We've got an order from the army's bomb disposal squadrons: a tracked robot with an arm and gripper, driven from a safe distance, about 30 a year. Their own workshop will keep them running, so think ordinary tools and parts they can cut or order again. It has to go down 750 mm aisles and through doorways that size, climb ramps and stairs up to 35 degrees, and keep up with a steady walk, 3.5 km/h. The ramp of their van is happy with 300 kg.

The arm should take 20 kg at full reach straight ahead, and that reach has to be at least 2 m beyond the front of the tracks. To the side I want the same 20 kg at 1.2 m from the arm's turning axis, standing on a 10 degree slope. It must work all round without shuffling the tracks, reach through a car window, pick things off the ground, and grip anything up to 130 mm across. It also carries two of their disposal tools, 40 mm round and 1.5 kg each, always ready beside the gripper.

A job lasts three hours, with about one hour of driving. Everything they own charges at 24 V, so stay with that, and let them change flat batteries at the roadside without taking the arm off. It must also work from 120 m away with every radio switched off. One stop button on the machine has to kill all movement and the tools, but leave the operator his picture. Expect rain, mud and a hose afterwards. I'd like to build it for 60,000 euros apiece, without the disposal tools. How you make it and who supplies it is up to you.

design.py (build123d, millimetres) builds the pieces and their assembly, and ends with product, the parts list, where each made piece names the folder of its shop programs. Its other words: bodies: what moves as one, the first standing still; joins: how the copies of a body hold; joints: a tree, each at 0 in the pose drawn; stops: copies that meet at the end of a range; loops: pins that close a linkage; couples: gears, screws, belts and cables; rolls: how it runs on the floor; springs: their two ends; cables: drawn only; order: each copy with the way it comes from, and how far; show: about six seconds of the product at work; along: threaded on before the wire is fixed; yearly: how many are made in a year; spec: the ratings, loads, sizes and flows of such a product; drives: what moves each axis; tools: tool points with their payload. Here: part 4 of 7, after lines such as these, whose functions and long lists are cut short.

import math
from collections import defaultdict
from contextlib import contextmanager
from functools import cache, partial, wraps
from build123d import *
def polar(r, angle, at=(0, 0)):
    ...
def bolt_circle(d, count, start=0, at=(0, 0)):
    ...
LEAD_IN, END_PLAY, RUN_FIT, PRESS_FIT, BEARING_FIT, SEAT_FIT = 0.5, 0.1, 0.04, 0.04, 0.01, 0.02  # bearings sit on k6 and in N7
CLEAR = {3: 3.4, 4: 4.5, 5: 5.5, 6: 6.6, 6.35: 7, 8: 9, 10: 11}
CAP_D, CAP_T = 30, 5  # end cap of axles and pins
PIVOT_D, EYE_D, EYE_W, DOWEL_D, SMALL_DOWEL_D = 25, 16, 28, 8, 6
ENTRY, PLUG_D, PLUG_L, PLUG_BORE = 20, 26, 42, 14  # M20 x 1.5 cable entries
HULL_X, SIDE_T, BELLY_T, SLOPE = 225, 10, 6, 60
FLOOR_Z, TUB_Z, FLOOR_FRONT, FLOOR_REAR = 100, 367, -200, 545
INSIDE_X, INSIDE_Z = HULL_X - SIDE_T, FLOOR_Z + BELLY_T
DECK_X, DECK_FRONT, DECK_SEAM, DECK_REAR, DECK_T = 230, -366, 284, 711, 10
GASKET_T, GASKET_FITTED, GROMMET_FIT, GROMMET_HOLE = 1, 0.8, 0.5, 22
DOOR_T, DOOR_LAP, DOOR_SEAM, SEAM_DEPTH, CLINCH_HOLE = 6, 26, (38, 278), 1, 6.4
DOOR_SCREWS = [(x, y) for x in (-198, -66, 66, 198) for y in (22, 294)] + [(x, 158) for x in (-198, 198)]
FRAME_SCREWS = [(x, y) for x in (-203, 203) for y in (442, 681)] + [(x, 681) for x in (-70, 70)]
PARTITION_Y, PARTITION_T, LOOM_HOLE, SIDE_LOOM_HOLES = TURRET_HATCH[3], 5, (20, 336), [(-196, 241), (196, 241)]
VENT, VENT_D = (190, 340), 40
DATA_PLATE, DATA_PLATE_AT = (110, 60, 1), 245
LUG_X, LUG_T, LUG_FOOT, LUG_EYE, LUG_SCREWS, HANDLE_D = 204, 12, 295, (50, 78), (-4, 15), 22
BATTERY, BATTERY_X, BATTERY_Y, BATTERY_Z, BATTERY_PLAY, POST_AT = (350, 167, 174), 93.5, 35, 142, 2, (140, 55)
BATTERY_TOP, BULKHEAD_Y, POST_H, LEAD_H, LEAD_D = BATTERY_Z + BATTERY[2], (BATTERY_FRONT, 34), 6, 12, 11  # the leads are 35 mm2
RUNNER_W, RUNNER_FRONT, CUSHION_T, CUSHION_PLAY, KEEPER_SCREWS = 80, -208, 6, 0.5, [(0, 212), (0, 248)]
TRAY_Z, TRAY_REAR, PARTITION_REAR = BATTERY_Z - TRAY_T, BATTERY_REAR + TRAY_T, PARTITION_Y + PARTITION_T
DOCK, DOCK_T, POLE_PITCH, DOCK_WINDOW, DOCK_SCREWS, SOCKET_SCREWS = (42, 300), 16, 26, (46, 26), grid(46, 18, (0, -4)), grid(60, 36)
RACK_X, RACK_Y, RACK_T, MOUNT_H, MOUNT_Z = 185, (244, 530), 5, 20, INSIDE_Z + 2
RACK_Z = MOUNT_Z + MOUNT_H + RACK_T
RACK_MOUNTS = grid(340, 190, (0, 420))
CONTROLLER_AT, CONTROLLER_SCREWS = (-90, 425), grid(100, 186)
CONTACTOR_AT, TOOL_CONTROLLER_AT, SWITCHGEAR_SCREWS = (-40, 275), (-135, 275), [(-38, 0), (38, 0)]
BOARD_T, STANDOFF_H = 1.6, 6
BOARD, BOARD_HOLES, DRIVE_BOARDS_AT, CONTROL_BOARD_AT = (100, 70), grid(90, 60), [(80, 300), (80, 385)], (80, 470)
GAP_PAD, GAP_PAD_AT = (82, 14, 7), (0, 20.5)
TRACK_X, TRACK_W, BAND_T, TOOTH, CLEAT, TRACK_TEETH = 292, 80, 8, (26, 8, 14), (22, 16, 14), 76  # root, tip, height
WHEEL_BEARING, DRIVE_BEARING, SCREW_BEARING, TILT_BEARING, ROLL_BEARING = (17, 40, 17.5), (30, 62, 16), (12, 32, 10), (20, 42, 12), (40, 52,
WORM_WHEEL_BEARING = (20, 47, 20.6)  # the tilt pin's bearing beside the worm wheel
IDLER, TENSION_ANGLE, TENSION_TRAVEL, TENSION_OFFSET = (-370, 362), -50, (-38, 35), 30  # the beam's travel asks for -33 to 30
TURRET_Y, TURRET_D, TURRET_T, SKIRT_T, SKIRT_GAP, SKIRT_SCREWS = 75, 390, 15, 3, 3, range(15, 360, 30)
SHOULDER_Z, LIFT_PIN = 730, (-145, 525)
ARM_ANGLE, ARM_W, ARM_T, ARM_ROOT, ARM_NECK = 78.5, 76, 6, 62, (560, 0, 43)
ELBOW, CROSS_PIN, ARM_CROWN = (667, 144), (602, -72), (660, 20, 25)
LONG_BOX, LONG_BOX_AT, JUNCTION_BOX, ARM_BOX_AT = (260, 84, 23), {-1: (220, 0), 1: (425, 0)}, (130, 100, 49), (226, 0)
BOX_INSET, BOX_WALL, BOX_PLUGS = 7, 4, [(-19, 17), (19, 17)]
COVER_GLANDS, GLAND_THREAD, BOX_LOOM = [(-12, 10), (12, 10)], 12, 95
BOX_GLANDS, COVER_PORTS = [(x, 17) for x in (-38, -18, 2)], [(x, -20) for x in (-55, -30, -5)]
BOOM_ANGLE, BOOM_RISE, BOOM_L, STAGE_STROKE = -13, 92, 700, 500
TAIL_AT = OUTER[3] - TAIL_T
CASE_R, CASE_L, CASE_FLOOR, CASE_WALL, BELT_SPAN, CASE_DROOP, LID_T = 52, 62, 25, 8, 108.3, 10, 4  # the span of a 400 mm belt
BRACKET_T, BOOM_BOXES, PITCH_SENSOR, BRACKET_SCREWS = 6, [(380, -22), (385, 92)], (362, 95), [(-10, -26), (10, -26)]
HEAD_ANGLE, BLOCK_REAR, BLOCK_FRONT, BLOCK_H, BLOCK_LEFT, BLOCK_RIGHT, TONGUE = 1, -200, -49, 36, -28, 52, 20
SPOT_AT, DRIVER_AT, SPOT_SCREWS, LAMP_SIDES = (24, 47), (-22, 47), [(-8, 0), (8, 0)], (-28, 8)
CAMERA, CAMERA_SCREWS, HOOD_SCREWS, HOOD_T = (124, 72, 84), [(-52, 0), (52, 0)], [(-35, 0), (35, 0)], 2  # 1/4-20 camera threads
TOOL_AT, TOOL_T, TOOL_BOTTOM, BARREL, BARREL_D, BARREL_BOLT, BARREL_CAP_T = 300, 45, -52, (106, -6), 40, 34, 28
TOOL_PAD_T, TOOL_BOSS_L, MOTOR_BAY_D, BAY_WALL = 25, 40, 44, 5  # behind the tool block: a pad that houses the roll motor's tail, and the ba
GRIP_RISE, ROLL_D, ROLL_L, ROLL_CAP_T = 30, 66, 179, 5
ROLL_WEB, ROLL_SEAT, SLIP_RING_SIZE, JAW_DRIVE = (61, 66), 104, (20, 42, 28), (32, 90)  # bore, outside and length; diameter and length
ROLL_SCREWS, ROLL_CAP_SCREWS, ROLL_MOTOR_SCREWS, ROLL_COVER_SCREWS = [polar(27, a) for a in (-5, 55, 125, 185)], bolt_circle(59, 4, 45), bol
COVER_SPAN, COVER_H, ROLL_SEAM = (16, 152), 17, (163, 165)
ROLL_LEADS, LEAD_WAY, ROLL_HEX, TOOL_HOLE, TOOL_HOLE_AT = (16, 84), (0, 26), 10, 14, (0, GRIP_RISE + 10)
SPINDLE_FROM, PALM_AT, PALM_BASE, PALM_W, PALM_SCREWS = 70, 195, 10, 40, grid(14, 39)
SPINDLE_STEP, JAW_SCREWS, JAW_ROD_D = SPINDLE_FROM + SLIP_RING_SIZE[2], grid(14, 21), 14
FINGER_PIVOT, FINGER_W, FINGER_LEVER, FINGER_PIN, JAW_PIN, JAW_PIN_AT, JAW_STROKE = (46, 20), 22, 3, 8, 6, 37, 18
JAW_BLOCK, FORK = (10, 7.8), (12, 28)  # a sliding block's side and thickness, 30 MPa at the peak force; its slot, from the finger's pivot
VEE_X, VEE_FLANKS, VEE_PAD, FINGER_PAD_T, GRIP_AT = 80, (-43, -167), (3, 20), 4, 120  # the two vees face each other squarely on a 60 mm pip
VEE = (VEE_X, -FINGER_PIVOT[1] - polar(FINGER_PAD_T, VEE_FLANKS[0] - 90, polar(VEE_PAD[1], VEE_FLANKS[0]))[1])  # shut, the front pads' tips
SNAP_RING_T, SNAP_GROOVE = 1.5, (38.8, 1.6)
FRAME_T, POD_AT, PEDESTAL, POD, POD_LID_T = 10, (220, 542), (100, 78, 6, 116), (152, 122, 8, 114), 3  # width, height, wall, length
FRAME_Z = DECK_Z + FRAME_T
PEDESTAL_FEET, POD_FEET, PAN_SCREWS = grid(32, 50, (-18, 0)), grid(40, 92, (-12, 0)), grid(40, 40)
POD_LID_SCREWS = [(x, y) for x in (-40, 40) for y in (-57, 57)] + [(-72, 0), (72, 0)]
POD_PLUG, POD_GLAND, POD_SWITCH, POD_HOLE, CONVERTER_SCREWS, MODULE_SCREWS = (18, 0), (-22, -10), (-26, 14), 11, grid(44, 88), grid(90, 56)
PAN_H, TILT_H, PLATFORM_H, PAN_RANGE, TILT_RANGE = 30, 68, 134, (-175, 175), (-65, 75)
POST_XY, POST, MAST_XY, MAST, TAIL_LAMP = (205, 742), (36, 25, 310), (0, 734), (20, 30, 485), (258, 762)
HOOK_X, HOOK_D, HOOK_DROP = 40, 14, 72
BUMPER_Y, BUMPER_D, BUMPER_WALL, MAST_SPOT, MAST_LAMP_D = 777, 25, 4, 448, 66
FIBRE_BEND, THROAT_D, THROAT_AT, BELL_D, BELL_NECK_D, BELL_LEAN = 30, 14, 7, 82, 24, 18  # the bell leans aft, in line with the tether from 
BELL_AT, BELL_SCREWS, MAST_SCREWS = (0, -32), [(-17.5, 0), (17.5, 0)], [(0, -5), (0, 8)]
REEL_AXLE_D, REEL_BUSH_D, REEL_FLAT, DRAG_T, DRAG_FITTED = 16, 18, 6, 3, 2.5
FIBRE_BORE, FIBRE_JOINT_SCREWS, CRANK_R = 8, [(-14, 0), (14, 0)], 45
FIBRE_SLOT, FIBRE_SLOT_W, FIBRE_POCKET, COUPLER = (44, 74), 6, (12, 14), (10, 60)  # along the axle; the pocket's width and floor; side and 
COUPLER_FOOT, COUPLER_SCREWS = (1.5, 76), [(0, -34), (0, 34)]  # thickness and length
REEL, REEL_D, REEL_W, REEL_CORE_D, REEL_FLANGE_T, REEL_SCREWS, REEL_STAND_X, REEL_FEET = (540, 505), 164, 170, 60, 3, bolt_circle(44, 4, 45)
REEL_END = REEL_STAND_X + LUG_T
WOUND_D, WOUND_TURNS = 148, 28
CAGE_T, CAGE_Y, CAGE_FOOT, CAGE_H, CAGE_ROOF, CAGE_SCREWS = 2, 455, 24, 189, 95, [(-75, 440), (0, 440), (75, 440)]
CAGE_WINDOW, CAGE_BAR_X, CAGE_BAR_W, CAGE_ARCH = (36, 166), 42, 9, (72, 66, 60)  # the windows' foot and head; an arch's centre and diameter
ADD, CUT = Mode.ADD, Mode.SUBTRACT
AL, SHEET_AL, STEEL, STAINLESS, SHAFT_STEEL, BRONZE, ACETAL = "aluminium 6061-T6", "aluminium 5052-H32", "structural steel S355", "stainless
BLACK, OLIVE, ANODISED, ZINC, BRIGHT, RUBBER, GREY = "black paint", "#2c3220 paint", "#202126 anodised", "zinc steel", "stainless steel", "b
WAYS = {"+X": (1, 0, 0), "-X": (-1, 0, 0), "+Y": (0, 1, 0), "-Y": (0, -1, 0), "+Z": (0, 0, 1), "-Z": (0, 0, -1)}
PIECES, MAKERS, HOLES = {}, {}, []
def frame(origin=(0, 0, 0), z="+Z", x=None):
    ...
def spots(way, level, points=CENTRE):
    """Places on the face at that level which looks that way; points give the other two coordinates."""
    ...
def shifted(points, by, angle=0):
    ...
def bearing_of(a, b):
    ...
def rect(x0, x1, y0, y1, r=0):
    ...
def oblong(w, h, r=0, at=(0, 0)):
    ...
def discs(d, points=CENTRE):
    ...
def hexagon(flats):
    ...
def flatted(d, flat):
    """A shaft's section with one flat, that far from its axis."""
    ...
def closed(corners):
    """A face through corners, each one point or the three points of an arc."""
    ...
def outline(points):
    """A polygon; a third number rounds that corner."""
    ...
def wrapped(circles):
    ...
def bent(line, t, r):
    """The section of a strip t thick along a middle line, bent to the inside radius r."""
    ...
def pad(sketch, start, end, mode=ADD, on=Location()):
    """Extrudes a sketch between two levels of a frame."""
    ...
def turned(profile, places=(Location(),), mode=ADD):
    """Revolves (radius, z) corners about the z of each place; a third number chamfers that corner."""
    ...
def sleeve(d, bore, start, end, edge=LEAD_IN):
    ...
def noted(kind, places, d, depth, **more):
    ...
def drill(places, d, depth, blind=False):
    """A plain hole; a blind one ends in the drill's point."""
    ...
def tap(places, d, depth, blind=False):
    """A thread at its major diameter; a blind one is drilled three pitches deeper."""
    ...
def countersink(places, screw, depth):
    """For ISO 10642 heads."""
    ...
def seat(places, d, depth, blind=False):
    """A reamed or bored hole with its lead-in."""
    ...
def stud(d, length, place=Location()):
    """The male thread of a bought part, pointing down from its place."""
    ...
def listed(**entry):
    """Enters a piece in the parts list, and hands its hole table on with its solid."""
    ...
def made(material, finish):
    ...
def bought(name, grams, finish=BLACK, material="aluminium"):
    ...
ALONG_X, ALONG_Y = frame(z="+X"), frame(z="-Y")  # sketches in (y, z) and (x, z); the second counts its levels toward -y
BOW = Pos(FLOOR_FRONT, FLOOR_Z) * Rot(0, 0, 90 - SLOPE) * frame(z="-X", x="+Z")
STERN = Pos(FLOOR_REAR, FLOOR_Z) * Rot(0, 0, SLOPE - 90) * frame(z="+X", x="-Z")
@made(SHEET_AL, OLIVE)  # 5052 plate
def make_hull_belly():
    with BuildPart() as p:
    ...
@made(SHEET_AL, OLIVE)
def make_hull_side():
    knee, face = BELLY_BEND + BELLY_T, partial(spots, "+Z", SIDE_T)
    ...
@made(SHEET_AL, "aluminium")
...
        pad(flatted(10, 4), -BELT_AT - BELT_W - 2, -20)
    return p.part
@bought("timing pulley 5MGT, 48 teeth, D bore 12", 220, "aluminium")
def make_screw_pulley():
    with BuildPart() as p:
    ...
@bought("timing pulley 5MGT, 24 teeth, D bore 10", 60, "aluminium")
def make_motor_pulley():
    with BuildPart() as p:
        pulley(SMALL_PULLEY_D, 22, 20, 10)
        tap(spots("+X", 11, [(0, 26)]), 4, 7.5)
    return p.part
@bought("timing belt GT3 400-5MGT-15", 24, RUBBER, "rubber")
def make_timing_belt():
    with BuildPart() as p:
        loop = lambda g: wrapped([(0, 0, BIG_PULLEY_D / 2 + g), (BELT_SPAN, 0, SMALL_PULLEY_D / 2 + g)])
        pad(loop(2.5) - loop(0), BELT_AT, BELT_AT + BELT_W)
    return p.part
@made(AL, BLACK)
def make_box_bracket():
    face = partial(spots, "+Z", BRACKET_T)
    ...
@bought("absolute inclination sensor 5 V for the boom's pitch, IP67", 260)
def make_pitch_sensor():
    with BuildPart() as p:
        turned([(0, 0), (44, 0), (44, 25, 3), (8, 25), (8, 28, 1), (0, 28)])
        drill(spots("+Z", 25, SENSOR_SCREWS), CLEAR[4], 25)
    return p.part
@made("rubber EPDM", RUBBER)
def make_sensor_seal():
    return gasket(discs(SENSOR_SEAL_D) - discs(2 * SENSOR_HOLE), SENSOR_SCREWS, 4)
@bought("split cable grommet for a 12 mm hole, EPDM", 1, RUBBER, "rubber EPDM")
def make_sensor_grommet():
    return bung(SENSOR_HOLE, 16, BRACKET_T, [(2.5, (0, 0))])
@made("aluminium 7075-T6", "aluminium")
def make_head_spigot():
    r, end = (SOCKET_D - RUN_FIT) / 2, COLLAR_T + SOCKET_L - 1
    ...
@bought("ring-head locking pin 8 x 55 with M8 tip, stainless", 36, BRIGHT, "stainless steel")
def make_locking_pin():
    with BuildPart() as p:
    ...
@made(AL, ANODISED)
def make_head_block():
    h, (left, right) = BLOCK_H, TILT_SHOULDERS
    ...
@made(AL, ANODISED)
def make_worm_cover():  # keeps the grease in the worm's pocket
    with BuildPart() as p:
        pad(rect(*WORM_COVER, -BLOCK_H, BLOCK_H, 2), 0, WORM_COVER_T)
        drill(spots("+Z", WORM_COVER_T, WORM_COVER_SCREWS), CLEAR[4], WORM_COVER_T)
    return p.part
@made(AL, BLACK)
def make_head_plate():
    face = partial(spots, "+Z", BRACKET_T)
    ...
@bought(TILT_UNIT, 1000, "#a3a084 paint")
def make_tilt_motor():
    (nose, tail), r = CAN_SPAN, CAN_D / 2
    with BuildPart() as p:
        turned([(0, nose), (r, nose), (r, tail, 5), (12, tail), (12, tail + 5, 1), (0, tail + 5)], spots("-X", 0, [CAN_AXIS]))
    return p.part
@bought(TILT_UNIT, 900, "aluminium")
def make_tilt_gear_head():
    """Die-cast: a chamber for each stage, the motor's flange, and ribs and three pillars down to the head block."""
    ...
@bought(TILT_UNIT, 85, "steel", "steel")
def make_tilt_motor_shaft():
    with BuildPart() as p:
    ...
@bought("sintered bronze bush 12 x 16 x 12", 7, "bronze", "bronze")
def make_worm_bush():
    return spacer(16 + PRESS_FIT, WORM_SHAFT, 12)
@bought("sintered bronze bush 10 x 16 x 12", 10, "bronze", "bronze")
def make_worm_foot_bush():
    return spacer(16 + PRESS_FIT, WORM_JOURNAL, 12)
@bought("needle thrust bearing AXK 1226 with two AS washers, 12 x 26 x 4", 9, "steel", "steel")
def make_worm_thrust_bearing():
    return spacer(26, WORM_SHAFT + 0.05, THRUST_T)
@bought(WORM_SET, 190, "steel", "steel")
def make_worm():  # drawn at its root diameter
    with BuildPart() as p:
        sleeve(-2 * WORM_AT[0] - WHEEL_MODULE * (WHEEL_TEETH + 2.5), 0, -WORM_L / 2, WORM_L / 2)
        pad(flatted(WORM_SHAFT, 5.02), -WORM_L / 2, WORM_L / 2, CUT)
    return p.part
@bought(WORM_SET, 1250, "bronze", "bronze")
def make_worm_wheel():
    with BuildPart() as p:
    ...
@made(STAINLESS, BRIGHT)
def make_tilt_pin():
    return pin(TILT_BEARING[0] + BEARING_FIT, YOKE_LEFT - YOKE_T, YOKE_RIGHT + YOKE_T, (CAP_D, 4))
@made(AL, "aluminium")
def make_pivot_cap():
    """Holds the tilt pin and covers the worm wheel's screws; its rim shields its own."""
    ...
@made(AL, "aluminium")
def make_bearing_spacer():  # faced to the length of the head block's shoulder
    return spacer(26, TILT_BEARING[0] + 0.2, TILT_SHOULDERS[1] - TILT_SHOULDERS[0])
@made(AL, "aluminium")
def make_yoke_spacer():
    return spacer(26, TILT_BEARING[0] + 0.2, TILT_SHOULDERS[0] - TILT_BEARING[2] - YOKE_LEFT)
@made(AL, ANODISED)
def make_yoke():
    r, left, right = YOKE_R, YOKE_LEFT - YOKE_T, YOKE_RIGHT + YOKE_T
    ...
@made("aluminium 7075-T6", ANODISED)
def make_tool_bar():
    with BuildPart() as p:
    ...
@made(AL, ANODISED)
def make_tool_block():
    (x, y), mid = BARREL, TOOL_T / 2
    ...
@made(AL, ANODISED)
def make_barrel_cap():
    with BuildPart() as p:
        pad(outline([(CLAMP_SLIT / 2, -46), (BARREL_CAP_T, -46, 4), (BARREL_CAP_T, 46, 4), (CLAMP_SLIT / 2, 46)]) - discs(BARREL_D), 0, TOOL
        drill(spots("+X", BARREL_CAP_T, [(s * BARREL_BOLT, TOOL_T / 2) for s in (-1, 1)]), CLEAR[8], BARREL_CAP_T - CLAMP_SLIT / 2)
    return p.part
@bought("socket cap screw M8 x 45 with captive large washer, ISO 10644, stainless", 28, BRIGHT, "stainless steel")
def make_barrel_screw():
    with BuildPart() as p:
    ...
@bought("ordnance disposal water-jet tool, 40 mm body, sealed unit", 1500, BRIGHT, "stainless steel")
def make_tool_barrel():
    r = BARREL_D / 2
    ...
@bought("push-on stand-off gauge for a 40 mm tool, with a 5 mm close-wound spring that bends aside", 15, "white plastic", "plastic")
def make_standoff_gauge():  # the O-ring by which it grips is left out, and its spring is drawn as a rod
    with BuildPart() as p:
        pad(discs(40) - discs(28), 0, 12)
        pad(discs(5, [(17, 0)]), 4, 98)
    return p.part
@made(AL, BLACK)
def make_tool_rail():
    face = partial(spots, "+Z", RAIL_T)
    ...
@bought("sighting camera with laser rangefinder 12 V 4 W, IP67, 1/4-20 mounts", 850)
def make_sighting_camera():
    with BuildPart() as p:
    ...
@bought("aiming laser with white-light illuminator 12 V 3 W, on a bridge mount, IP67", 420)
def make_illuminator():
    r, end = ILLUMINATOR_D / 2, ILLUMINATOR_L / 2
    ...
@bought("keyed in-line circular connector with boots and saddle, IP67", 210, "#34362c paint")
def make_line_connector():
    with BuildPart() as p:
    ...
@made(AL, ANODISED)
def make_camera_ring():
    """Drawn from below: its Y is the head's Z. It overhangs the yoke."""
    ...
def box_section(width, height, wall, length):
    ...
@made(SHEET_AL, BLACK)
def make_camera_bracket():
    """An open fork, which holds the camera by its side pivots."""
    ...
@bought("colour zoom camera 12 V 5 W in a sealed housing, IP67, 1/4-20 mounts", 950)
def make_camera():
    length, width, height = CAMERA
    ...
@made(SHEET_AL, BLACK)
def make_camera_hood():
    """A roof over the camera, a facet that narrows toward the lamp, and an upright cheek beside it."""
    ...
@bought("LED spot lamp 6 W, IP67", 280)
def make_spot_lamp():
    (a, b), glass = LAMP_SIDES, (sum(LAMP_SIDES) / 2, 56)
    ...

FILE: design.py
@bought("potted LED driver 24 V 6 W in a die-cast shell, with booted plug, IP67", 220, "#8e9299 paint")
def make_lamp_driver():
    (a, b), plug = LAMP_SIDES, (sum(LAMP_SIDES) / 2, 56)
    with BuildPart() as p:
        pad(outline([(-24, 0, 8), (26, 0, 8), (42, 86, 14), (-30, 86, 22), (-42, 50, 30)]), -b, -a, on=ALONG_Y)
        fillet(p.faces().sort_by(Axis.Y)[0].edges(), 7)
        turned([(0, 0), (13, 0), (13, 24, 1), (9, 24), (7, 50), (0, 50)], spots("-X", -32, [plug]))
        tap(spots("-Z", 0, SPOT_SCREWS), 5, 12)
    return p.part


# ---------------------------------------------------------------- gripper
ROLL_UNIT = "planetary geared motor 24 V 30 W, 300:1, 42 x 122: four-stage gearhead, flat motor, brake, absolute encoder"
JAW_UNIT = "linear screw actuator 24 V 20 W, 32 x 90 with flat motor and planetary gearhead, 3 kN, stroke 18, self-locking, potentiometer, end switches"
SLIP_RING = "through-bore slip ring 20 x 42 x 28, six ways 2 A"


@made(AL, ANODISED)
def make_roll_housing():
    r, bore, bay, (back, front) = ROLL_D / 2, (ROLL_BEARING[1] - SEAT_FIT) / 2, MOTOR_BAY_D / 2, ROLL_WEB
    wall = r - bay + 1
    with BuildPart() as p:
        turned([(bay, 0, LEAD_IN), (r, 0, LEAD_IN), (r, ROLL_L, LEAD_IN), (bore, ROLL_L, LEAD_IN), (bore, ROLL_SEAT), (bay, ROLL_SEAT), (bay, front), (11, front), (11, back), (bay, back)])
        pad(discs(ROLL_D + 1) - discs(ROLL_D - SEAM_DEPTH), *ROLL_SEAM, CUT)
        tap(spots("-Z", 0, ROLL_SCREWS), 5, 12, blind=True)
        tap(spots("+Z", ROLL_L, ROLL_CAP_SCREWS), 3, 9, blind=True)
        drill(spots("-Z", back, ROLL_MOTOR_SCREWS), CLEAR[4], front - back)
        tap(spots("+Y", r, [(0, z) for z in ROLL_COVER_SCREWS]) + spots("-Y", -r, [(0, ROLL_LEADS[1])]), 4, wall)
        drill(spots("+Y", r, [(0, z) for z in ROLL_LEADS]), 8, wall)
        drill(spots("-Z", 0, [LEAD_WAY]), 5, ROLL_LEADS[0])
    return p.part


@made("PA12", "black plastic")
def make_lead_cover():
    """Covers the slip ring's leads on their way along the roll housing."""
    r, (start, end) = ROLL_D / 2, COVER_SPAN
    with BuildPart() as p:
        pad(outline([(r - 8, start - 9), (r + 8, start - 9), (r + 8, 36), (r + COVER_H, 46, 3), (r + COVER_H, 124, 3), (r + 8, 138), (r + 8, end + 9), (r - 8, end + 9)]), -18, 18, on=ALONG_X)
        pad(rect(-13, 13, 0, r + 6), start - 6, end + 6, CUT)
        pad(discs(9, [(0, z) for z in ROLL_COVER_SCREWS]), -r - 7, 2 - r, on=ALONG_Y)
        pad(discs(ROLL_D), 0, ROLL_L, CUT)
        drill(spots("+Y", r + COVER_H, [(0, z) for z in ROLL_COVER_SCREWS]), 4.8, COVER_H + 1)
    return p.part


@bought(ROLL_UNIT, 900, "steel", "steel")
def make_roll_motor():
    with BuildPart() as p:
        turned([(0, -122), (16, -122, 1), (16, -102), (21.5, -102), (21.5, -80), (21, -80), (21, 0), (10.95, 0), (10.95, 3), (0, 3)])
        pad(discs(12.1), -10, 3, CUT)
        tap(spots("+Z", 0, ROLL_MOTOR_SCREWS), 4, 8)
    return p.part


@bought(ROLL_UNIT, 25, "steel", "steel")
def make_roll_shaft():
    with BuildPart() as p:
        pad(discs(12), -9.9, 8)
        pad(hexagon(ROLL_HEX - RUN_FIT), 8, 27)
    return p.part


@made("aluminium 7075-T6", ANODISED)
def make_roll_spindle():  # its neck carries the slip ring and takes the motor's shaft; its barrel houses the jaw actuator
    r, neck, bore, flange = (ROLL_BEARING[0] + BEARING_FIT) / 2, (SLIP_RING_SIZE[0] - RUN_FIT) / 2, JAW_DRIVE[0] / 2 + END_PLAY, ROLL_L + ROLL_CAP_T + 0.5
    floor = SPINDLE_STEP + 4
    with BuildPart() as p:
        turned([(ROLL_HEX / 2, SPINDLE_FROM), (neck, SPINDLE_FROM, LEAD_IN), (neck, SPINDLE_STEP), (r, SPINDLE_STEP, 1), (r, ROLL_L), (21.5, ROLL_L), (21.5, flange), (26, flange), (26, PALM_AT, LEAD_IN),
                (bore, PALM_AT, LEAD_IN), (bore, floor), (ROLL_HEX / 2, floor)])
        pad(hexagon(ROLL_HEX), SPINDLE_FROM, floor, CUT)
        tap(spots("+Z", PALM_AT, PALM_SCREWS), 4, 7.2, blind=True)
        pad(discs(ROLL_D) - discs(SNAP_GROOVE[0]), ROLL_SEAT - SNAP_GROOVE[1], ROLL_SEAT, CUT)
        drill(spots("-Z", SPINDLE_STEP, [(0, 13)]), 5, floor - SPINDLE_STEP)  # passes the jaw actuator's lead
    return p.part


@made(AL, "aluminium")
def make_roll_spacer():
    return spacer(44, ROLL_BEARING[0] + 0.2, ROLL_L - ROLL_SEAT - 2 * ROLL_BEARING[2])


@made(AL, "aluminium")
def make_roll_sleeve():  # between the outer rings, faced to the length of the spacer between the inner ones
    return spacer(ROLL_BEARING[1] - 0.2, 47.5, ROLL_L - ROLL_SEAT - 2 * ROLL_BEARING[2])


@listed(bought="snap ring circlip SW 40 x 1.5", grams=3, finish="blackened steel", material="spring steel", flexible=True)
def make_spindle_circlip():
    return open_ring(43.4, SNAP_GROOVE[0], SNAP_RING_T, 5)


@bought(SLIP_RING, 35, "black plastic", "plastic")
def make_slip_ring_stator():
    _, d, length = SLIP_RING_SIZE
    with BuildPart() as p:
        sleeve(d, 32.2, 0, length - 1)
        drill(spots("+Y", d / 2, [(0, length / 2)]), 7, 3)  # a sunk socket, plugged through the housing's wall
        pad(rect(-2.1, 2.1, -d / 2, 2 - d / 2), 0, length, CUT)  # a screw's tip in this slot keeps it from turning
    return p.part


@bought(SLIP_RING, 25, "brass", "plastic")
def make_slip_ring_rotor():
    return spacer(32, SLIP_RING_SIZE[0], SLIP_RING_SIZE[2])


@made(AL, ANODISED)
def make_roll_cap():
    with BuildPart() as p:
        sleeve(ROLL_D, 45, 0, ROLL_CAP_T)
        drill(spots("+Z", ROLL_CAP_T, ROLL_CAP_SCREWS), CLEAR[3], ROLL_CAP_T)
    return p.part


@bought(JAW_UNIT, 360, "steel", "steel")
def make_jaw_actuator():
    (d, length), bore = JAW_DRIVE, JAW_ROD_D / 2 + 0.05
    with BuildPart() as p:
        turned([(0, -length), (d / 2, -length, 1), (d / 2, 0), (bore, 0), (bore, -11), (0, -11)])
        tap(spots("+Z", 0, JAW_SCREWS), 3, 8)
    return p.part


@bought(JAW_UNIT, 40, BRIGHT, "stainless steel")
def make_jaw_rod():
    """Its round part is the screw's nut; its tongue lies between the fingers' forks."""
    r, end = JAW_ROD_D / 2, JAW_PIN_AT + 7
    with BuildPart() as p:
        pad(discs(JAW_ROD_D), -10, end, on=ALONG_X)
        for s in (-1, 1):
            pad(rect(20, end, -r, r), s * (FINGER_LEVER - END_PLAY), s * r, CUT)
        pad(discs(JAW_PIN + 0.03, [(JAW_PIN_AT, 0)]), -r, r, CUT)
    return p.part


FINGER_PIVOTS = [(FINGER_PIVOT[0], s * FINGER_PIVOT[1]) for s in (1, -1)]
SLOT_ANGLE = bearing_of(FINGER_PIVOT, (JAW_PIN_AT, 0))


@made("aluminium 7075-T6", ANODISED)
def make_palm():
    x, gap = FINGER_PIVOT[0] + 10, FINGER_W / 2 + END_PLAY
    with BuildPart() as p:
        pad(outline([(0, -27), (x, -30, 9), (x, 30, 9), (0, 27)]), -PALM_W / 2, PALM_W / 2)
        pad(rect(PALM_BASE, 2 * x, -gap, gap), -31, 31, CUT, ALONG_Y)
        seat(spots("+Z", PALM_W / 2, FINGER_PIVOTS), FINGER_PIN - 0.02, PALM_W)
        drill(spots("+Z", PALM_W / 2, [(JAW_PIN_AT, 0)]), 7, PALM_W)
        seat(spots("-X", 0), JAW_ROD_D + 0.1, PALM_BASE)
        for points, screw in ((PALM_SCREWS, 4), (JAW_SCREWS, 3)):
            drill(spots("-X", 0, [(y, z) for z, y in points]), CLEAR[screw], PALM_BASE)
    return p.part


@made("steel C45", "blackened steel")
def make_finger():
    half, slot, (tip, heel) = FINGER_W / 2, (JAW_BLOCK[0] + 0.1) / 2, [polar(VEE_PAD[1], a, VEE) for a in VEE_FLANKS]
    with BuildPart() as p:
        pad(outline([(-8, -8, 7), (14, -8, 8), (36, 4, 8), (53, 4, 8), heel, (*VEE, 5.5), tip, (98, -13, 2), (69, 22, 6), (30, 22, 6), (10, 8, 8), (-8, 8, 7)]), -half, half)
        prongs = shifted([(FORK[0], -13, 8), (FORK[1], -9, 2), (FORK[1], 9, 2)], (0, 0), SLOT_ANGLE)
        pad(outline([*prongs, (14, -8, 8), (25, -2), (4, 8), (-6, 8, 7)]), FINGER_LEVER, half)
        pad(rect(FORK[0], 2 * FORK[1], -slot, slot, 2.5), FINGER_LEVER, half, CUT, Rot(0, 0, SLOT_ANGLE))
        seat(spots("-Z", -half), FINGER_PIN + 0.05, FINGER_W)
    return p.part


@made(BRONZE, "bronze")
def make_jaw_block():  # turns on the jaw pin and slides in a finger's fork
    side, t = JAW_BLOCK
    with BuildPart() as p:
        pad(oblong(side, side, LEAD_IN), 0, t)
        seat(spots("+Z", t), JAW_PIN + RUN_FIT, t)
    return p.part


@made("rubber NBR", RUBBER)
def make_finger_pad():
    with BuildPart() as p:
        pad(rect(*VEE_PAD, -FINGER_W / 2, FINGER_W / 2, 2), 0, FINGER_PAD_T)
    return p.part


# ---------------------------------------------------------------- rear deck
PAN_TILT = "pan and tilt servo head 24 V 15 W, worm-geared motor and absolute magnetic encoder on each axis, bus driver, video and supply wired through, pan 350 and tilt 140 degrees, IP66"
POST_HOLES = [(s * POST_XY[0], POST_XY[1]) for s in (-1, 1)]
LAMP_HOLES = [(s * TAIL_LAMP[0], TAIL_LAMP[1]) for s in (-1, 1)]
REEL_HOLES = [(s * (REEL_STAND_X + LUG_T / 2), REEL[0] + y) for s in (-1, 1) for y in REEL_FEET]


@made(AL, BLACK)
def make_rear_frame():
    with BuildPart() as p:
        half = [(DECK_X, 430, 8), (DECK_X, 715, 10), (288, 730, 8), (288, 795, 8)]
        pad(outline(half + [(-x, y, r) for x, y, r in half[::-1]]) - rect(-80, 80, 455, 600, 15) - rect(-160, 160, 615, 668, 15), 0, FRAME_T)
        pad(oblong(HOOK_D + 2, 62, 4, (HOOK_X, BUMPER_Y)), 0, FRAME_T, CUT)
        drill(spots("+Z", FRAME_T, FRAME_SCREWS), CLEAR[6], FRAME_T)
        countersink(spots("-Z", 0, pod_points(PEDESTAL_FEET) + REEL_HOLES), 6, FRAME_T)
        drill(spots("+Z", FRAME_T, POST_HOLES + [MAST_XY]), CLEAR[10], FRAME_T)
        tap(spots("+Z", FRAME_T, LAMP_HOLES), 10, FRAME_T)
        tap(spots("+Z", FRAME_T, CAGE_SCREWS), 5, FRAME_T)
    return p.part


@made(AL, BLACK)
def make_bumper():
    with BuildPart() as p:
        pad(discs(BUMPER_D) - discs(BUMPER_D - 2 * BUMPER_WALL), -DECK_X, DECK_X)
    return p.part


@bought("ribbed tube end plug 25 x 4, polyethylene", 3, "black plastic", "plastic")
def make_tube_plug():  # its ribs are drawn pressed flat
    return bung(BUMPER_D - 2 * BUMPER_WALL, BUMPER_D, 12, fit=PRESS_FIT)


@bought("forged eye hook, grade 80, eye 26, working load 10 kN", 320, "blackened steel", "alloy steel 42CrMo4")
def make_tow_hook():
    """Hangs by its eye on the bumper, and swings into line with the pull."""
    eye = (BUMPER_D + 0.5 + HOOK_D) / 2
    with BuildPart() as p:
        Torus(eye, HOOK_D / 2)
        neck, back, tip = [polar(19, a, (0, -HOOK_DROP)) for a in (150, 270, 20)]
        with BuildLine() as spine:
            Line(polar((-eye - neck[1]) / math.sin(math.radians(60)) + 1, 60, neck), neck)
            ThreePointArc(neck, back, tip)
        sweep(Plane(spine.wire() @ 0, z_dir=spine.wire() % 0) * discs(HOOK_D - 1), spine.wire())
        pad(discs(BUMPER_D + 0.6), -HOOK_D, HOOK_D, CUT)
    return p.part


@made(AL, BLACK)
def make_pedestal():
    """Stands with its Z ahead and its +X outboard."""
    width, height, wall, _ = PEDESTAL
    with BuildPart() as p:
        box_section(*PEDESTAL)
        tap(spots("-Y", -height / 2, PEDESTAL_FEET), 6, wall)
        drill(spots("-Y", -height / 2, POD_FEET), 12, wall)
        drill(spots("+Y", height / 2, POD_FEET), CLEAR[6], wall)
        drill(spots("+Y", height / 2, PAN_SCREWS[:2]), POD_HOLE, wall)
        countersink(spots("+X", width / 2, CONVERTER_SCREWS), 5, wall)
    return p.part


@bought("fused DC-DC converter 24 V to 12 V 50 W, IP67", 320, "aluminium")
def make_converter():
    with BuildPart() as p:
        pad(oblong(56, 104, 3), 0, 26)
        tap(spots("-Z", 0, CONVERTER_SCREWS), 5, 9)
    return p.part


@made(AL, BLACK)
def make_deck_box():
    """Stands with its Z outboard."""
    width, height, wall, length = POD
    with BuildPart() as p:
        box_section(*POD)
        tap(spots("+Z", length / 2, POD_LID_SCREWS) + spots("-Z", -length / 2, POD_LID_SCREWS), 4, 9, blind=True)
        tap(spots("-Y", -height / 2, [(y, x) for x, y in POD_FEET]), 6, wall)
        drill(spots("+Y", height / 2, PAN_SCREWS), CLEAR[5], wall)
        drill(spots("+Y", height / 2) + spots("-Y", -height / 2, PAN_SCREWS), POD_HOLE, wall)
        tap(spots("+X", width / 2, [POD_PLUG, POD_SWITCH]) + spots("-X", -width / 2, [POD_PLUG]), ENTRY, wall)
        tap(spots("+X", width / 2, [POD_GLAND]) + spots("-X", -width / 2, [POD_GLAND]), GLAND_THREAD, wall)
    return p.part


@made("rubber EPDM", RUBBER)
def make_deck_box_seal():
    width, height, wall, _ = POD
    return gasket(oblong(width, height, wall + 1) - oblong(width - 2 * wall, height - 2 * wall, 1), POD_LID_SCREWS, 4)


@made(AL, BLACK)
def make_deck_box_lid():
    with BuildPart() as p:
        pad(oblong(POD[0], POD[1], POD[2] + 1), 0, POD_LID_T)
        drill(spots("+Z", POD_LID_T, POD_LID_SCREWS + MODULE_SCREWS), CLEAR[4], POD_LID_T)
    return p.part


def module():
    with BuildPart() as p:
        pad(oblong(110, 76, 3), 0, 28)
        tap(spots("-Z", 0, MODULE_SCREWS), 4, 9)
    return p.part


@bought("on-off rotary switch 24 V 4 A, IP67", 30, "black plastic", "plastic")
def make_radio_switch():
    with BuildPart() as p:
        sleeve(24, 0, 0, 6, 1)
        pad(oblong(6, 20, 2), 6, 18)
        stud(ENTRY, 12)
        pad(discs(17), -24, -12)
    return p.part


@bought("telemetry radio modem module 12 V 6 W", 300, "aluminium")
def make_radio():
    return module()


@bought("video transmitter module 12 V 10 W", 300, "aluminium")
def make_video_transmitter():
    return module()


@bought("four-way video switch module 12 V 2 W", 250, "aluminium")
def make_video_switch():
    return module()


@bought("fibre tether interface module 12 V 3 W", 250, "aluminium")
def make_tether_interface():
    return module()


@bought(PAN_TILT, 400, GREY)
def make_pan_base():
    with BuildPart() as p:
        turned([(0, 0), (36, 0), (36, 8), (42, 8, 1), (42, PAN_H - END_PLAY, 1), (15, PAN_H - END_PLAY), (15, PAN_H + 10), (0, PAN_H + 10)])
        tap(spots("-Z", 0, PAN_SCREWS), 5, 10)
    return p.part


@bought(PAN_TILT, 1200, GREY)
def make_pan_body():
    with BuildPart() as p:
        pad(outline([(-40, PAN_H, 4), (40, PAN_H, 4), (40, TILT_H + 42, 38), (-40, TILT_H + 42, 38)]), -44, 44, on=ALONG_Y)
        pad(discs(20, [(0, TILT_H)]), -53, 53, on=ALONG_Y)
        pad(discs(30.1), PAN_H, PAN_H + 10.1, CUT)
    return p.part


@bought(PAN_TILT, 300, GREY)
def make_tilt_platform():
    with BuildPart() as p:
        pad(wrapped([(0, TILT_H, 24), (58, PLATFORM_H - 2, 2), (-58, PLATFORM_H - 2, 2)]), -50, 50, on=ALONG_Y)
        pad(oblong(130, 88.2), 0, PLATFORM_H - 5, CUT)
        for s in (-1, 1):
            pad(discs(40, [(0, TILT_H)]), 50 * s, 51 * s, on=ALONG_Y)
            pad(discs(5, bolt_circle(30, 3, 30, (0, TILT_H))), 51 * s, 53 * s, on=ALONG_Y)
        pad(discs(20.1, [(0, TILT_H)]), -51, 51, CUT, ALONG_Y)
        drill(spots("+Z", PLATFORM_H, CAMERA_SCREWS), CLEAR[6.35], 5)
    return p.part


@made(AL, BLACK)
def make_aerial_post():
    return tie_bar(oblong(*POST[:2], 2), POST[2], 10)


MAST_TOP = Pos(0, 0, MAST[2]) * Rot(-BELL_LEAN, 0, 0)


@made(AL, BLACK)
def make_tether_mast():
    with BuildPart() as p:
        pad(oblong(*MAST[:2], 2), 0, MAST[2] + MAST[1])
        split(bisect_by=Plane(MAST_TOP), keep=Keep.BOTTOM)
        tap(spots("-Z", 0), 10, 22, blind=True)
        tap([MAST_TOP * s for s in spots("+Z", 0, MAST_SCREWS)], 5, 11, blind=True)
        drill(spots("-X", -MAST[0] / 2, [(y, MAST_SPOT) for y, _ in SPOT_SCREWS]), CLEAR[5], MAST[0])
    return p.part


@bought("round LED reversing lamp 66 mm, 24 V 6 W, IP67", 220, "#45464a paint")
def make_mast_lamp():
    r = MAST_LAMP_D / 2
    bowl = [(0, -24), (r - 2, -24, 26), (r - 2, 22), (r, 22), (r, 32, 2), (r - 5, 32), (r - 5, 29), (0, 29)]
    with BuildPart() as p:
        with Locations(frame((0, 0, r + 1), "-X")):
            add(revolve(Plane.XZ * outline(bowl), Axis.Z, mode=Mode.PRIVATE))
        pad(oblong(28, 20, 4), 0, 24)
        tap(spots("-Z", 0, SPOT_SCREWS), 5, 12)
    return p.part


@made(AL, BLACK)
def make_fairlead_plate():
    face = partial(spots, "+Z", BRACKET_T)
    with BuildPart() as p:
        pad(wrapped([(*BELL_AT, 24), (*MAST_SCREWS[1], MAST[0] / 2)]) - discs(BELL_NECK_D + 0.4, [BELL_AT]), 0, BRACKET_T)
        countersink(face(MAST_SCREWS), 5, BRACKET_T)
        drill(face(shifted(BELL_SCREWS, BELL_AT)), CLEAR[4], BRACKET_T)
    return p.part


@made(ACETAL, "black plastic")
def make_fairlead():
    """A bell mouth, flared at both ends to the tether's bend radius; its throat passes the plug."""
    centre, neck, rim = (THROAT_D / 2 + FIBRE_BEND, THROAT_AT), BELL_NECK_D / 2, BELL_D / 2
    lip = polar(FIBRE_BEND, 90, centre)
    foot = polar(FIBRE_BEND, 180 + math.degrees(math.asin((THROAT_AT + BRACKET_T) / FIBRE_BEND)), centre)
    with BuildPart() as p:
        outside = [(neck, -BRACKET_T), (neck, 0), (22, 0), (22, 12), (rim, 31), (rim, lip[1] - 1), (rim - 3, lip[1])]
        revolve(Plane.XZ * closed([[q] for q in outside] + [[lip, polar(FIBRE_BEND, 180, centre), foot]]), Axis.Z)
        tap(spots("-Z", 0, BELL_SCREWS), 4, 11, blind=True)
    return p.part


@bought("UHF whip aerial with M10 stud", 70, RUBBER, "glass fibre")
def make_whip_aerial():
    with BuildPart() as p:
        turned([(0, 0), (22, 0), (22, 4), (9, 4), (9, 30), (5.5, 40), (3, 340), (5, 342), (5, 352, 2), (0, 352)])
        stud(10, 16)
    return p.part


@bought("video aerial in a radome, on a sprung mast with M10 stud", 750, "#b4b8ac paint", "glass fibre")
def make_video_aerial():
    with BuildPart() as p:
        turned([(0, 0), (24, 0), (24, 5), (15, 5), (15, 55), (10, 62), (10, 335), (20, 345), (50, 350), (50, 364), (47, 364), (47, 458, 4), (0, 458)])
        stud(10, 16)
    return p.part


@made(AL, BLACK)
def make_reel_stand():
    rise = REEL[1] - FRAME_Z
    with BuildPart() as p:
        pad(outline([(-38, 0), (38, 0), (18, rise + 18, 14), (-18, rise + 18, 14)]), 0, LUG_T)
        seat(spots("+Z", LUG_T, [(0, rise)]), REEL_BUSH_D, LUG_T)
        tap(spots("+Z", LUG_T, shifted(FIBRE_JOINT_SCREWS, (0, rise))), 4, LUG_T)
        tap(spots("-Y", 0, [(x, LUG_T / 2) for x in REEL_FEET]), 6, 12, blind=True)
    return p.part


@bought("plain polymer bush 16 x 18 x 12", 1, "dark grey plastic", "plastic")
def make_reel_bush():
    with BuildPart() as p:
        sleeve(REEL_BUSH_D + PRESS_FIT, REEL_AXLE_D + 2 * RUN_FIT, 0, LUG_T, 0.3)
    return p.part

@made(STAINLESS, BRIGHT)
def make_reel_axle():
    """Turns with the reel. The rotary joint's pigtail leaves its bore by a long slot, and its other end takes the crank."""
    r, end = REEL_AXLE_D / 2, -REEL_END - 0.5 - CAP_T
    with BuildPart() as p:
        pad(discs(REEL_AXLE_D), -REEL_END - 1, REEL_END - 1)
        pad(flatted(REEL_AXLE_D, REEL_FLAT), end, -REEL_END - 1)
        tap(spots("-Z", end), 6, 13, blind=True)
        drill(spots("+Z", REEL_END - 1), FIBRE_BORE, REEL_END - FIBRE_SLOT[0] - 8, blind=True)
        pad(wrapped([(0, z, FIBRE_SLOT_W / 2) for z in FIBRE_SLOT]), -r, 0, CUT, ALONG_Y)
        seat(spots("+X", r), SMALL_DOWEL_D, REEL_AXLE_D)
    return p.part


@made("stainless steel 304", BRIGHT)
def make_reel_crank():
    with BuildPart() as p:
        pad(wrapped([(0, 0, CAP_D / 2), (0, -CRANK_R, 9)]) - flatted(REEL_AXLE_D + 0.3, REEL_FLAT + 0.15), 0, CAP_T)
        tap(spots("+Z", CAP_T, [(0, -CRANK_R)]), 6, CAP_T)
    return p.part


@bought("smooth crank knob 18 x 30 with M6 stud", 14, "black plastic", "steel")
def make_crank_knob():
    with BuildPart() as p:
        turned([(0, 0), (6, 0), (6, 8), (9, 18), (9, 30, 3), (0, 30)])
        stud(6, CAP_T)
    return p.part


FIBRE_JOINT = "single-channel fibre-optic rotary joint with pigtails, IP68"


@bought(FIBRE_JOINT, 50, BRIGHT, "stainless steel")
def make_fibre_joint_case():
    with BuildPart() as p:
        turned([(4.05, 0), (19, 0), (19, 3), (8.5, 3), (8.5, 22, 1), (0, 22), (0, 12), (4.05, 12)])
        drill(spots("+Z", 3, FIBRE_JOINT_SCREWS), CLEAR[4], 3)
    return p.part


@bought(FIBRE_JOINT, 8, BRIGHT, "stainless steel")
def make_fibre_joint_rotor():
    with BuildPart() as p:
        sleeve(FIBRE_BORE - 2 * RUN_FIT, 0, -10, 11.9)
    return p.part


@bought("in-line fibre-optic coupler with two plugs and boots, 10 x 10 x 60, on a mounting foot", 10, "blue plastic", "plastic")
def make_fibre_coupler():
    (side, length), (thick, foot) = COUPLER, COUPLER_FOOT
    with BuildPart() as p:
        pad(oblong(side, side, 1), -length / 2, length / 2)
        pad(rect(1 - side / 2, side / 2 - 1, -side / 2, thick - side / 2), -foot / 2, foot / 2)
        drill(spots("+Y", thick - side / 2, COUPLER_SCREWS), CLEAR[3], thick)
    return p.part


def core_pockets():
    """Floor and ends of the coupler's pocket, which is taped over before the tether is wound on, and of the pigtail's way into it."""
    return [(FIBRE_POCKET[1], (-FIBRE_SLOT[1], FIBRE_SLOT[1])), (REEL_AXLE_D / 4, FIBRE_SLOT)]


@made(ACETAL, "black plastic")
def make_reel_core():
    half, end, bore = REEL_W / 2, REEL_STAND_X - DRAG_FITTED, (REEL_AXLE_D + 0.3) / 2
    with BuildPart() as p:
        turned([(bore, -end), (16, -end, LEAD_IN), (16, -half), (REEL_CORE_D / 2, -half), (REEL_CORE_D / 2, half), (16, half), (16, end, LEAD_IN), (bore, end)])
        tap(spots("+Z", half, REEL_SCREWS) + spots("-Z", -half, REEL_SCREWS), 5, 15, blind=True)
        for floor, ends in core_pockets():
            pad(wrapped([(0, z, FIBRE_POCKET[0] / 2) for z in ends]), -REEL_CORE_D / 2, -floor, CUT, ALONG_Y)
        drill(spots("+X", REEL_CORE_D / 2), SMALL_DOWEL_D, REEL_CORE_D)
        tap(spots("+Y", FIBRE_POCKET[1], COUPLER_SCREWS), 3, FIBRE_POCKET[1] - bore + 0.5)
    return p.part


def cage_line():
    return [(CAGE_Y - CAGE_FOOT, CAGE_T / 2), (CAGE_Y, CAGE_T / 2), (CAGE_Y, CAGE_H), (CAGE_Y + CAGE_ROOF, CAGE_H)]


@made(SHEET_AL, BLACK)
def make_reel_guard():
    """A barred front and a roof, which keep the turret's looms off the tether."""
    (x, z, d), inside = CAGE_ARCH, CAGE_BAR_X - CAGE_BAR_W / 2
    with BuildPart() as p:
        pad(bent(cage_line(), CAGE_T, 1.5 * CAGE_T), -REEL_END, REEL_END)
        for way, across in (("+X", "-Z"), ("-X", "+Z")):
            window = rect(inside + CAGE_BAR_W, REEL_END - CAGE_BAR_W, z, CAGE_WINDOW[1], 5) - discs(d, [(x, z)])
            pad(window + rect(-inside, inside, *CAGE_WINDOW, 5), -CAGE_T, CAGE_T, CUT, frame((CAGE_Y, 0, 0), way, across))
        drill(spots("+Y", CAGE_T, [at[::-1] for at in CAGE_SCREWS]), CLEAR[5], CAGE_T)
    return p.part


@made(AL, BLACK)
def make_reel_flange():
    with BuildPart() as p:
        pad(discs(REEL_D) - discs(32.3), 0, REEL_FLANGE_T)
        drill(spots("+Z", REEL_FLANGE_T, REEL_SCREWS), CLEAR[5], REEL_FLANGE_T)
    return p.part


@made("felt", "dark grey felt")
def make_drag_washer():
    with BuildPart() as p:
        pad(discs(32) - discs(REEL_AXLE_D + 0.4), 0, DRAG_T)
    return p.part


@bought("fibre-optic tether cord 3 mm, 150 m, wound, with a plug at each end", 1500, "#e8501c plastic", "aramid cord in a TPU jacket")
def make_tether():
    with BuildPart() as p:
        r, lay = WOUND_D / 2, REEL_W / WOUND_TURNS  # two turns are drawn as one
        coils = [[(r - 1.5, z), (r, z + lay / 2), (r - 1.5, z + lay)] for z in (k * lay - REEL_W / 2 for k in range(WOUND_TURNS))]
        revolve(Plane.XZ * closed([[(REEL_CORE_D / 2, -REEL_W / 2)], *coils, [(REEL_CORE_D / 2, REEL_W / 2)]]), Axis.Z)
    return p.part


# ---------------------------------------------------------------- standard parts
CAP_HEADS = {3: 5.5, 4: 7, 5: 8.5, 6: 10, 6.35: 9.5, 8: 13, 10: 16}
BUTTON_HEADS = {3: 5.7, 4: 7.6, 5: 9.5, 6: 10.5, 8: 14, 10: 17.5}
STANDARDS = {"Cap": "ISO4762", "Button": "ISO7380", "Flush": "ISO10642", "Set": "ISO4026"}


def make_screw(kind, d, length):
    r = d / 2
    if kind == "Cap":
        head = [(r, 0), (CAP_HEADS[d] / 2, 0), (CAP_HEADS[d] / 2, d, d / 10)]
    elif kind == "Button":
        head = [(r, 0), (BUTTON_HEADS[d] / 2, 0), (BUTTON_HEADS[d] / 2, 0.1 * d), (0.4 * BUTTON_HEADS[d], 0.36 * d), (0.22 * BUTTON_HEADS[d], 0.55 * d)]
    else:
        head = [(r, -0.62 * d), (1.12 * d, 0)] if kind == "Flush" else [(r, 0)]
    top = head[-1][1]
    with BuildPart() as p:
        turned([(0, -length), (r, -length, d / 10), *head, (0, top)])
        pad(hexagon({"Cap": 0.8, "Set": 0.5}.get(kind, 0.6) * d), top - 0.4 * d, top, CUT)
    return p.part


@bought("socket cap screw 1/4-20 x 1/2, stainless", 6, BRIGHT, "stainless steel")
def make_camera_screw():
    noted("stud", [Location()], 6.35, 12.7)
    return make_screw("Cap", 6.35, 12.7)


def make_ring(size, inner):
    bore, outside, width = size
    split = bore + 0.32 * (outside - bore)
    with BuildPart() as p:
        sleeve(*((split, bore) if inner else (outside, split + 0.1)), 0, width, 0.3)
    return p.part


@listed(bought="ISO4035 M10")
def make_pulley_nut():
    with BuildPart() as p:
        pad(hexagon(16) - discs(10), 0, 5)
    return p.part


@bought("neodymium disc magnet 10 x 3, diametrically magnetised", 2, "nickel", "NdFeB")
def make_sensor_magnet():
    with BuildPart() as p:
        pad(discs(10), 0, 3)
    return p.part


@listed(bought=f"ISO2338 {FINGER_PIN}x{PALM_W}")
def make_finger_pin():
    return spacer(FINGER_PIN, 0, PALM_W)


@bought("hardened dowel pin ISO 8734 6 x 20", 4, "steel", "steel")
def make_jaw_pin():
    return spacer(JAW_PIN, 0, FINGER_W - 2)


# ---------------------------------------------------------------- assembly, in its order
PLACES, BODIES, JOINS, STEPS = defaultdict(list), defaultdict(list, hull=[]), [], [[]]
SIDES = {-1: "right", 1: "left"}
UP, DOWN, AHEAD = frame(z="+Y"), ALONG_Y, frame(z="+X", x="-Z")  # on a link: z up, z down, z along it
ABOVE, BELOW = WAYS["+Z"], WAYS["-Z"]


def link(y, z, angle, x=0):
    return frame((x, y, z), "-X", "-Y") * Rot(0, 0, angle)


def point(place, *at):
    return [round(v, 3) for v in (place * Pos(*at or (0, 0, 0))).position]


def toward(place, way="+Z"):
    return [round(v, 6) for v in ((place * Pos(WAYS.get(way, way))).position - place.position).normalized()]


def flank(s, x, t=0):
    """A piece drawn in side view, t thick, that begins x from the middle."""
    return Pos(x if s > 0 else -x - t, 0, 0) * ALONG_X


def outward(s, x, points):
    return spots("+X" if s > 0 else "-X", s * x, points)


def on(place, places):
    return [place * p for p in places]


TURRET = Pos(0, TURRET_Y, 0)
ARM = link(TURRET_Y, SHOULDER_Z, ARM_ANGLE)
BOOM = ARM * Pos(ELBOW) * Rot(0, 0, BOOM_ANGLE - ARM_ANGLE)
BOOM_AXIS = BOOM * Pos(0, BOOM_RISE)
SECTION = BOOM_AXIS * AHEAD
TUBES = SECTION * Rot(0, 0, 45)
TAIL = SECTION * Pos(0, 0, TAIL_AT) * Rot(0, 0, CASE_DROOP)
CASE = TAIL * frame(z="-Z", x="-X")
BLOCK = BOOM_AXIS * Pos(BOOM_L, 0)
HEAD = BLOCK * Rot(0, 0, HEAD_ANGLE)
TOOL = HEAD * AHEAD * Pos(0, 0, TOOL_AT)
GRIP = TOOL * Pos(0, GRIP_RISE, TOOL_T)
PALM = HEAD * Pos(TOOL_AT + TOOL_T + PALM_AT, GRIP_RISE)
POD_TOP = FRAME_Z + PEDESTAL[1] + POD[1]


def tensioner(s):
    return Pos(s * TRACK_X, *IDLER) * ALONG_X * Rot(0, 0, TENSION_ANGLE)


def pan_head(s):
    return Pos(s * POD_AT[0], POD_AT[1], POD_TOP) * Rot(0, 0, -90)


def copy(piece, body, place):
    PLACES[piece].append(place)
    BODIES[body].append(name := f"{piece}-{len(PLACES[piece])}")
    return name


def step(names, way, travel):
    STEPS[-1].append({"put": names, "from": list(way), "travel": travel} if STEPS[-1] else {"put": names})


def put(piece, body, places, way=None, travel=60):
    """Copies of a piece, which come from a way; by default from their own +Z."""
    many = isinstance(places, list)
    names, ways = [], defaultdict(list)
    for place in places if many else [places]:
        names.append(copy(piece, body, place))
        ways[tuple(toward(place, way or "+Z") if way is None or isinstance(way, str) else way)].append(names[-1])
    for along, some in ways.items():
        step(some, along, travel)
    return names if many else names[0]


def put_unit(parts, way, travel=60):
    step(names := [copy(*part) for part in parts], way, travel)
    return names


def wind(piece, body, place):
    STEPS[-1].append({"put": [name := copy(piece, body, place)], "in_place": "wound"})
    return name


@contextmanager
def group(name, way, travel=100, path=None):
    STEPS.append([])
    yield
    STEPS[-2].append({"group": name, "steps": STEPS.pop()})
    STEPS[-1].append({"put": [f"@{name}"], **({"path": path} if path else {"from": list(way), "travel": travel})})


def join(kind, one, *others):
    JOINS.extend([other, one, kind] for other in others)

def screws(kind, d, length, body, places, reach=2):
    """Every screw and stud is set in medium thread locker, which also seals the holes that are tapped through a wall."""
    name = f"{kind} screw M{d}x{length}"
    PIECES[name], MAKERS[name] = {"bought": f"{STANDARDS[kind]} M{d}x{length}", "finish": BRIGHT, "material": "stainless steel"}, partial(make_screw, kind, d, length)
    return put(name, body, places, travel=length + reach)


def dowels(d, length, body, holder, places):
    """Pins of m6, driven into H7 holes until they are flush with their places."""
    name = f"Dowel {d}x{length}"
    PIECES[name], MAKERS[name] = {"bought": f"ISO2338 {d}x{length}"}, partial(spacer, d + BEARING_FIT, 0, length)
    join("press", holder, *put(name, body, [p * Pos(0, 0, -length) for p in places], travel=length + 6))


def end_caps(body, places, length=16):
    put("End cap", body, places, travel=15)
    screws("Flush", 6, length, body, [p * Pos(0, 0, CAP_T) for p in places])


BEARINGS = {"Wheel": (WHEEL_BEARING, "sealed double-row angular contact ball bearing 3203-2RS", 96), "Screw": (SCREW_BEARING, "sealed angular contact ball bearing 7201-2RS", 37),
            "Tilt": (TILT_BEARING, "sealed ball bearing 6004-2RS", 69), "Drive": (DRIVE_BEARING, "sealed ball bearing 6206-2RS", 200), "Roll": (ROLL_BEARING, "sealed ball bearing 6808-2RS", 34),
            "Worm wheel": (WORM_WHEEL_BEARING, "sealed double-row angular contact ball bearing 3204-2RS", 160)}


def bearing(kind, housing, shaft, place, way="+Z", travel=45):
    """Both rings of a ball bearing, each on its body; gives (inner, outer)."""
    size, name, grams = BEARINGS[kind]
    for ring, share in (("inner", 0.3), ("outer", 0.7)):
        PIECES[f"{kind} bearing {ring}"] = {"bought": name, **({"grams": round(share * grams), "finish": "steel", "material": "steel"} if grams else {})}
        MAKERS[f"{kind} bearing {ring}"] = partial(make_ring, size, ring == "inner")
    return put_unit([(f"{kind} bearing inner", shaft, place), (f"{kind} bearing outer", housing, place)], toward(place, way), travel)


def board(piece, body, base, place):
    put("Standoff", body, on(place, spots("+Z", 0, BOARD_HOLES)), travel=10)
    if piece == "Drive board":
        join("glue", base, put("Gap pad", body, place * Pos(GAP_PAD_AT)))
    put(piece, body, place * Pos(0, 0, STANDOFF_H))
    screws("Cap", 3, 6, body, on(place, spots("+Z", STANDOFF_H + BOARD_T, BOARD_HOLES)))


def entries(body, places, *cables):
    """A gland for each cable named, and blanking plugs in the places left over."""
    for name, place in zip(cables, places):
        put("Cable gland", body, place, travel=10)
        GLANDS[name] = len(PLACES["Cable gland"])
    put("Blanking plug", body, places[len(cables):], travel=10)


def junction_box(body, place, *cables, with_board=True):
    put("Junction seal", body, place, travel=30)
    place = place * Pos(0, 0, GASKET_FITTED)
    with group(f"junction box {len(PLACES['Junction seal'])}", toward(place), 40):
        box = put("Junction box" if with_board else "Splice box", body, place)
        put("Cable plug", body, on(place, spots("+X", JUNCTION_BOX[0] / 2, BOX_PLUGS)), travel=10)
        if with_board:
            entries(body, on(place, spots("+Y", JUNCTION_BOX[1] / 2, BOX_GLANDS)), *cables)
            board("Drive board", body, box, place * frame((0, 0, JUNCTION_BOX[2] - BOX_WALL), "-Z"))
    screws("Cap", 4, 55, body, on(place, spots("+Z", JUNCTION_BOX[2], box_screws(JUNCTION_BOX))))


def ram(kind, name, x, eye, end, *path):
    """An actuator between two pins (y, z), with its motor uppermost."""
    angle = bearing_of(eye, end)
    place = Pos(x, *eye) * ALONG_X * Rot(0, 0, angle) if kind == "Boom" else link(*eye, 180 - angle, x)
    RAMS[name] = place, math.dist(eye, end)
    STEPS[-1].append({"put": [copy(f"{kind} actuator", f"{name} case", place), copy(f"{kind} rod", f"{name} rod", place * Pos(RAMS[name][1], 0))], "path": list(path)})


RAMS, GLANDS = {}, {}


def fit_hull():
    belly = put("Hull belly", "hull", ALONG_X)
    join("press", belly, *put("Blind nut", "hull", on(ALONG_X * BOW, spots("-Z", -BELLY_T, DOOR_SCREWS))))  # clinched
    sides = [put("Hull side", "hull", flank(s, INSIDE_X, SIDE_T), (s, 0, 0)) for s in SIDES]
    join("weld", belly, *sides, *put("Weld stud", "hull", spots("-Z", MOUNT_Z, RACK_MOUNTS), ABOVE))
    walls = [Pos(0, y + BELLY_T, 0) * ALONG_Y for y in BULKHEAD_Y]
    partition = Pos(0, PARTITION_REAR, 0) * ALONG_Y
    with group("battery rack", ABOVE, 300):
        bulkheads = put("Bulkhead", "hull", walls)
        runners = put("Battery runner", "hull", [Pos(s * BATTERY_X, 0, TRAY_Z - BELLY_T) for s in SIDES], "-Y", 450)
        rear = put("Partition", "hull", partition, "-Z")
    for across in (*bulkheads, rear):
        join("weld", across, belly, *sides, *runners)
    join("weld", put("Deck frame", "hull", Pos(0, 0, TUB_Z)), belly, rear, *sides)
    for bulkhead, wall in zip(bulkheads, walls):
        join("glue", bulkhead, put("Battery cushion", "hull", wall * Pos(0, 0, -CUSHION_T), ABOVE, 260))
    for s, side in zip(SIDES, sides):
        join("glue", side, *put("Battery vent", "hull", outward(s, HULL_X, [VENT]), travel=20))
    join("glue", belly, put("Data plate", "hull", ALONG_X * STERN * Pos(0, DATA_PLATE_AT), travel=10))
    put("Battery stop", "hull", on(partition, spots("+Z", PARTITION_T, BUFFERS)), travel=20)
    screws("Flush", 5, 25, "hull", on(partition, spots("+Z", PARTITION_REAR - TRAY_REAR, BUFFERS)))
    put("Tray mount", "hull", spots("+Z", MOUNT_Z, RACK_MOUNTS))
    with group("electronics", None, path=[[0, 0, 140], [0, 75, 0], [0, 0, 200]]):
        rack = put("Electronics tray", "hull", Pos(0, 0, RACK_Z - RACK_T))
        for piece, at in (("Traction controller", CONTROLLER_AT), ("Contactor", CONTACTOR_AT), ("Tool controller", TOOL_CONTROLLER_AT)):
            put(piece, "hull", Pos(*at, RACK_Z))
        screws("Cap", 4, 10, "hull", spots("+Z", RACK_Z + 5, SWITCHGEAR_HOLES))
        for at in DRIVE_BOARDS_AT:
            board("Drive board", "hull", rack, Pos(*at, RACK_Z))
        board("Control board", "hull", rack, Pos(*CONTROL_BOARD_AT, RACK_Z))
    screws("Cap", 6, 12, "hull", spots("+Z", RACK_Z, RACK_MOUNTS))
    for dock in on(partition, spots("+Z", 0, DOCKS)):
        put("Battery socket", "hull", dock, "-Z", 120)
        screws("Cap", 4, 10, "hull", on(dock, spots("-Z", -5, SOCKET_SCREWS)), 80)
    join("press", rear, put("Turret grommet", "hull", partition * frame((*LOOM_HOLE, PARTITION_T)), travel=20), *put("Arm grommet", "hull", on(partition, spots("+Z", PARTITION_T, SIDE_LOOM_HOLES)), travel=20))
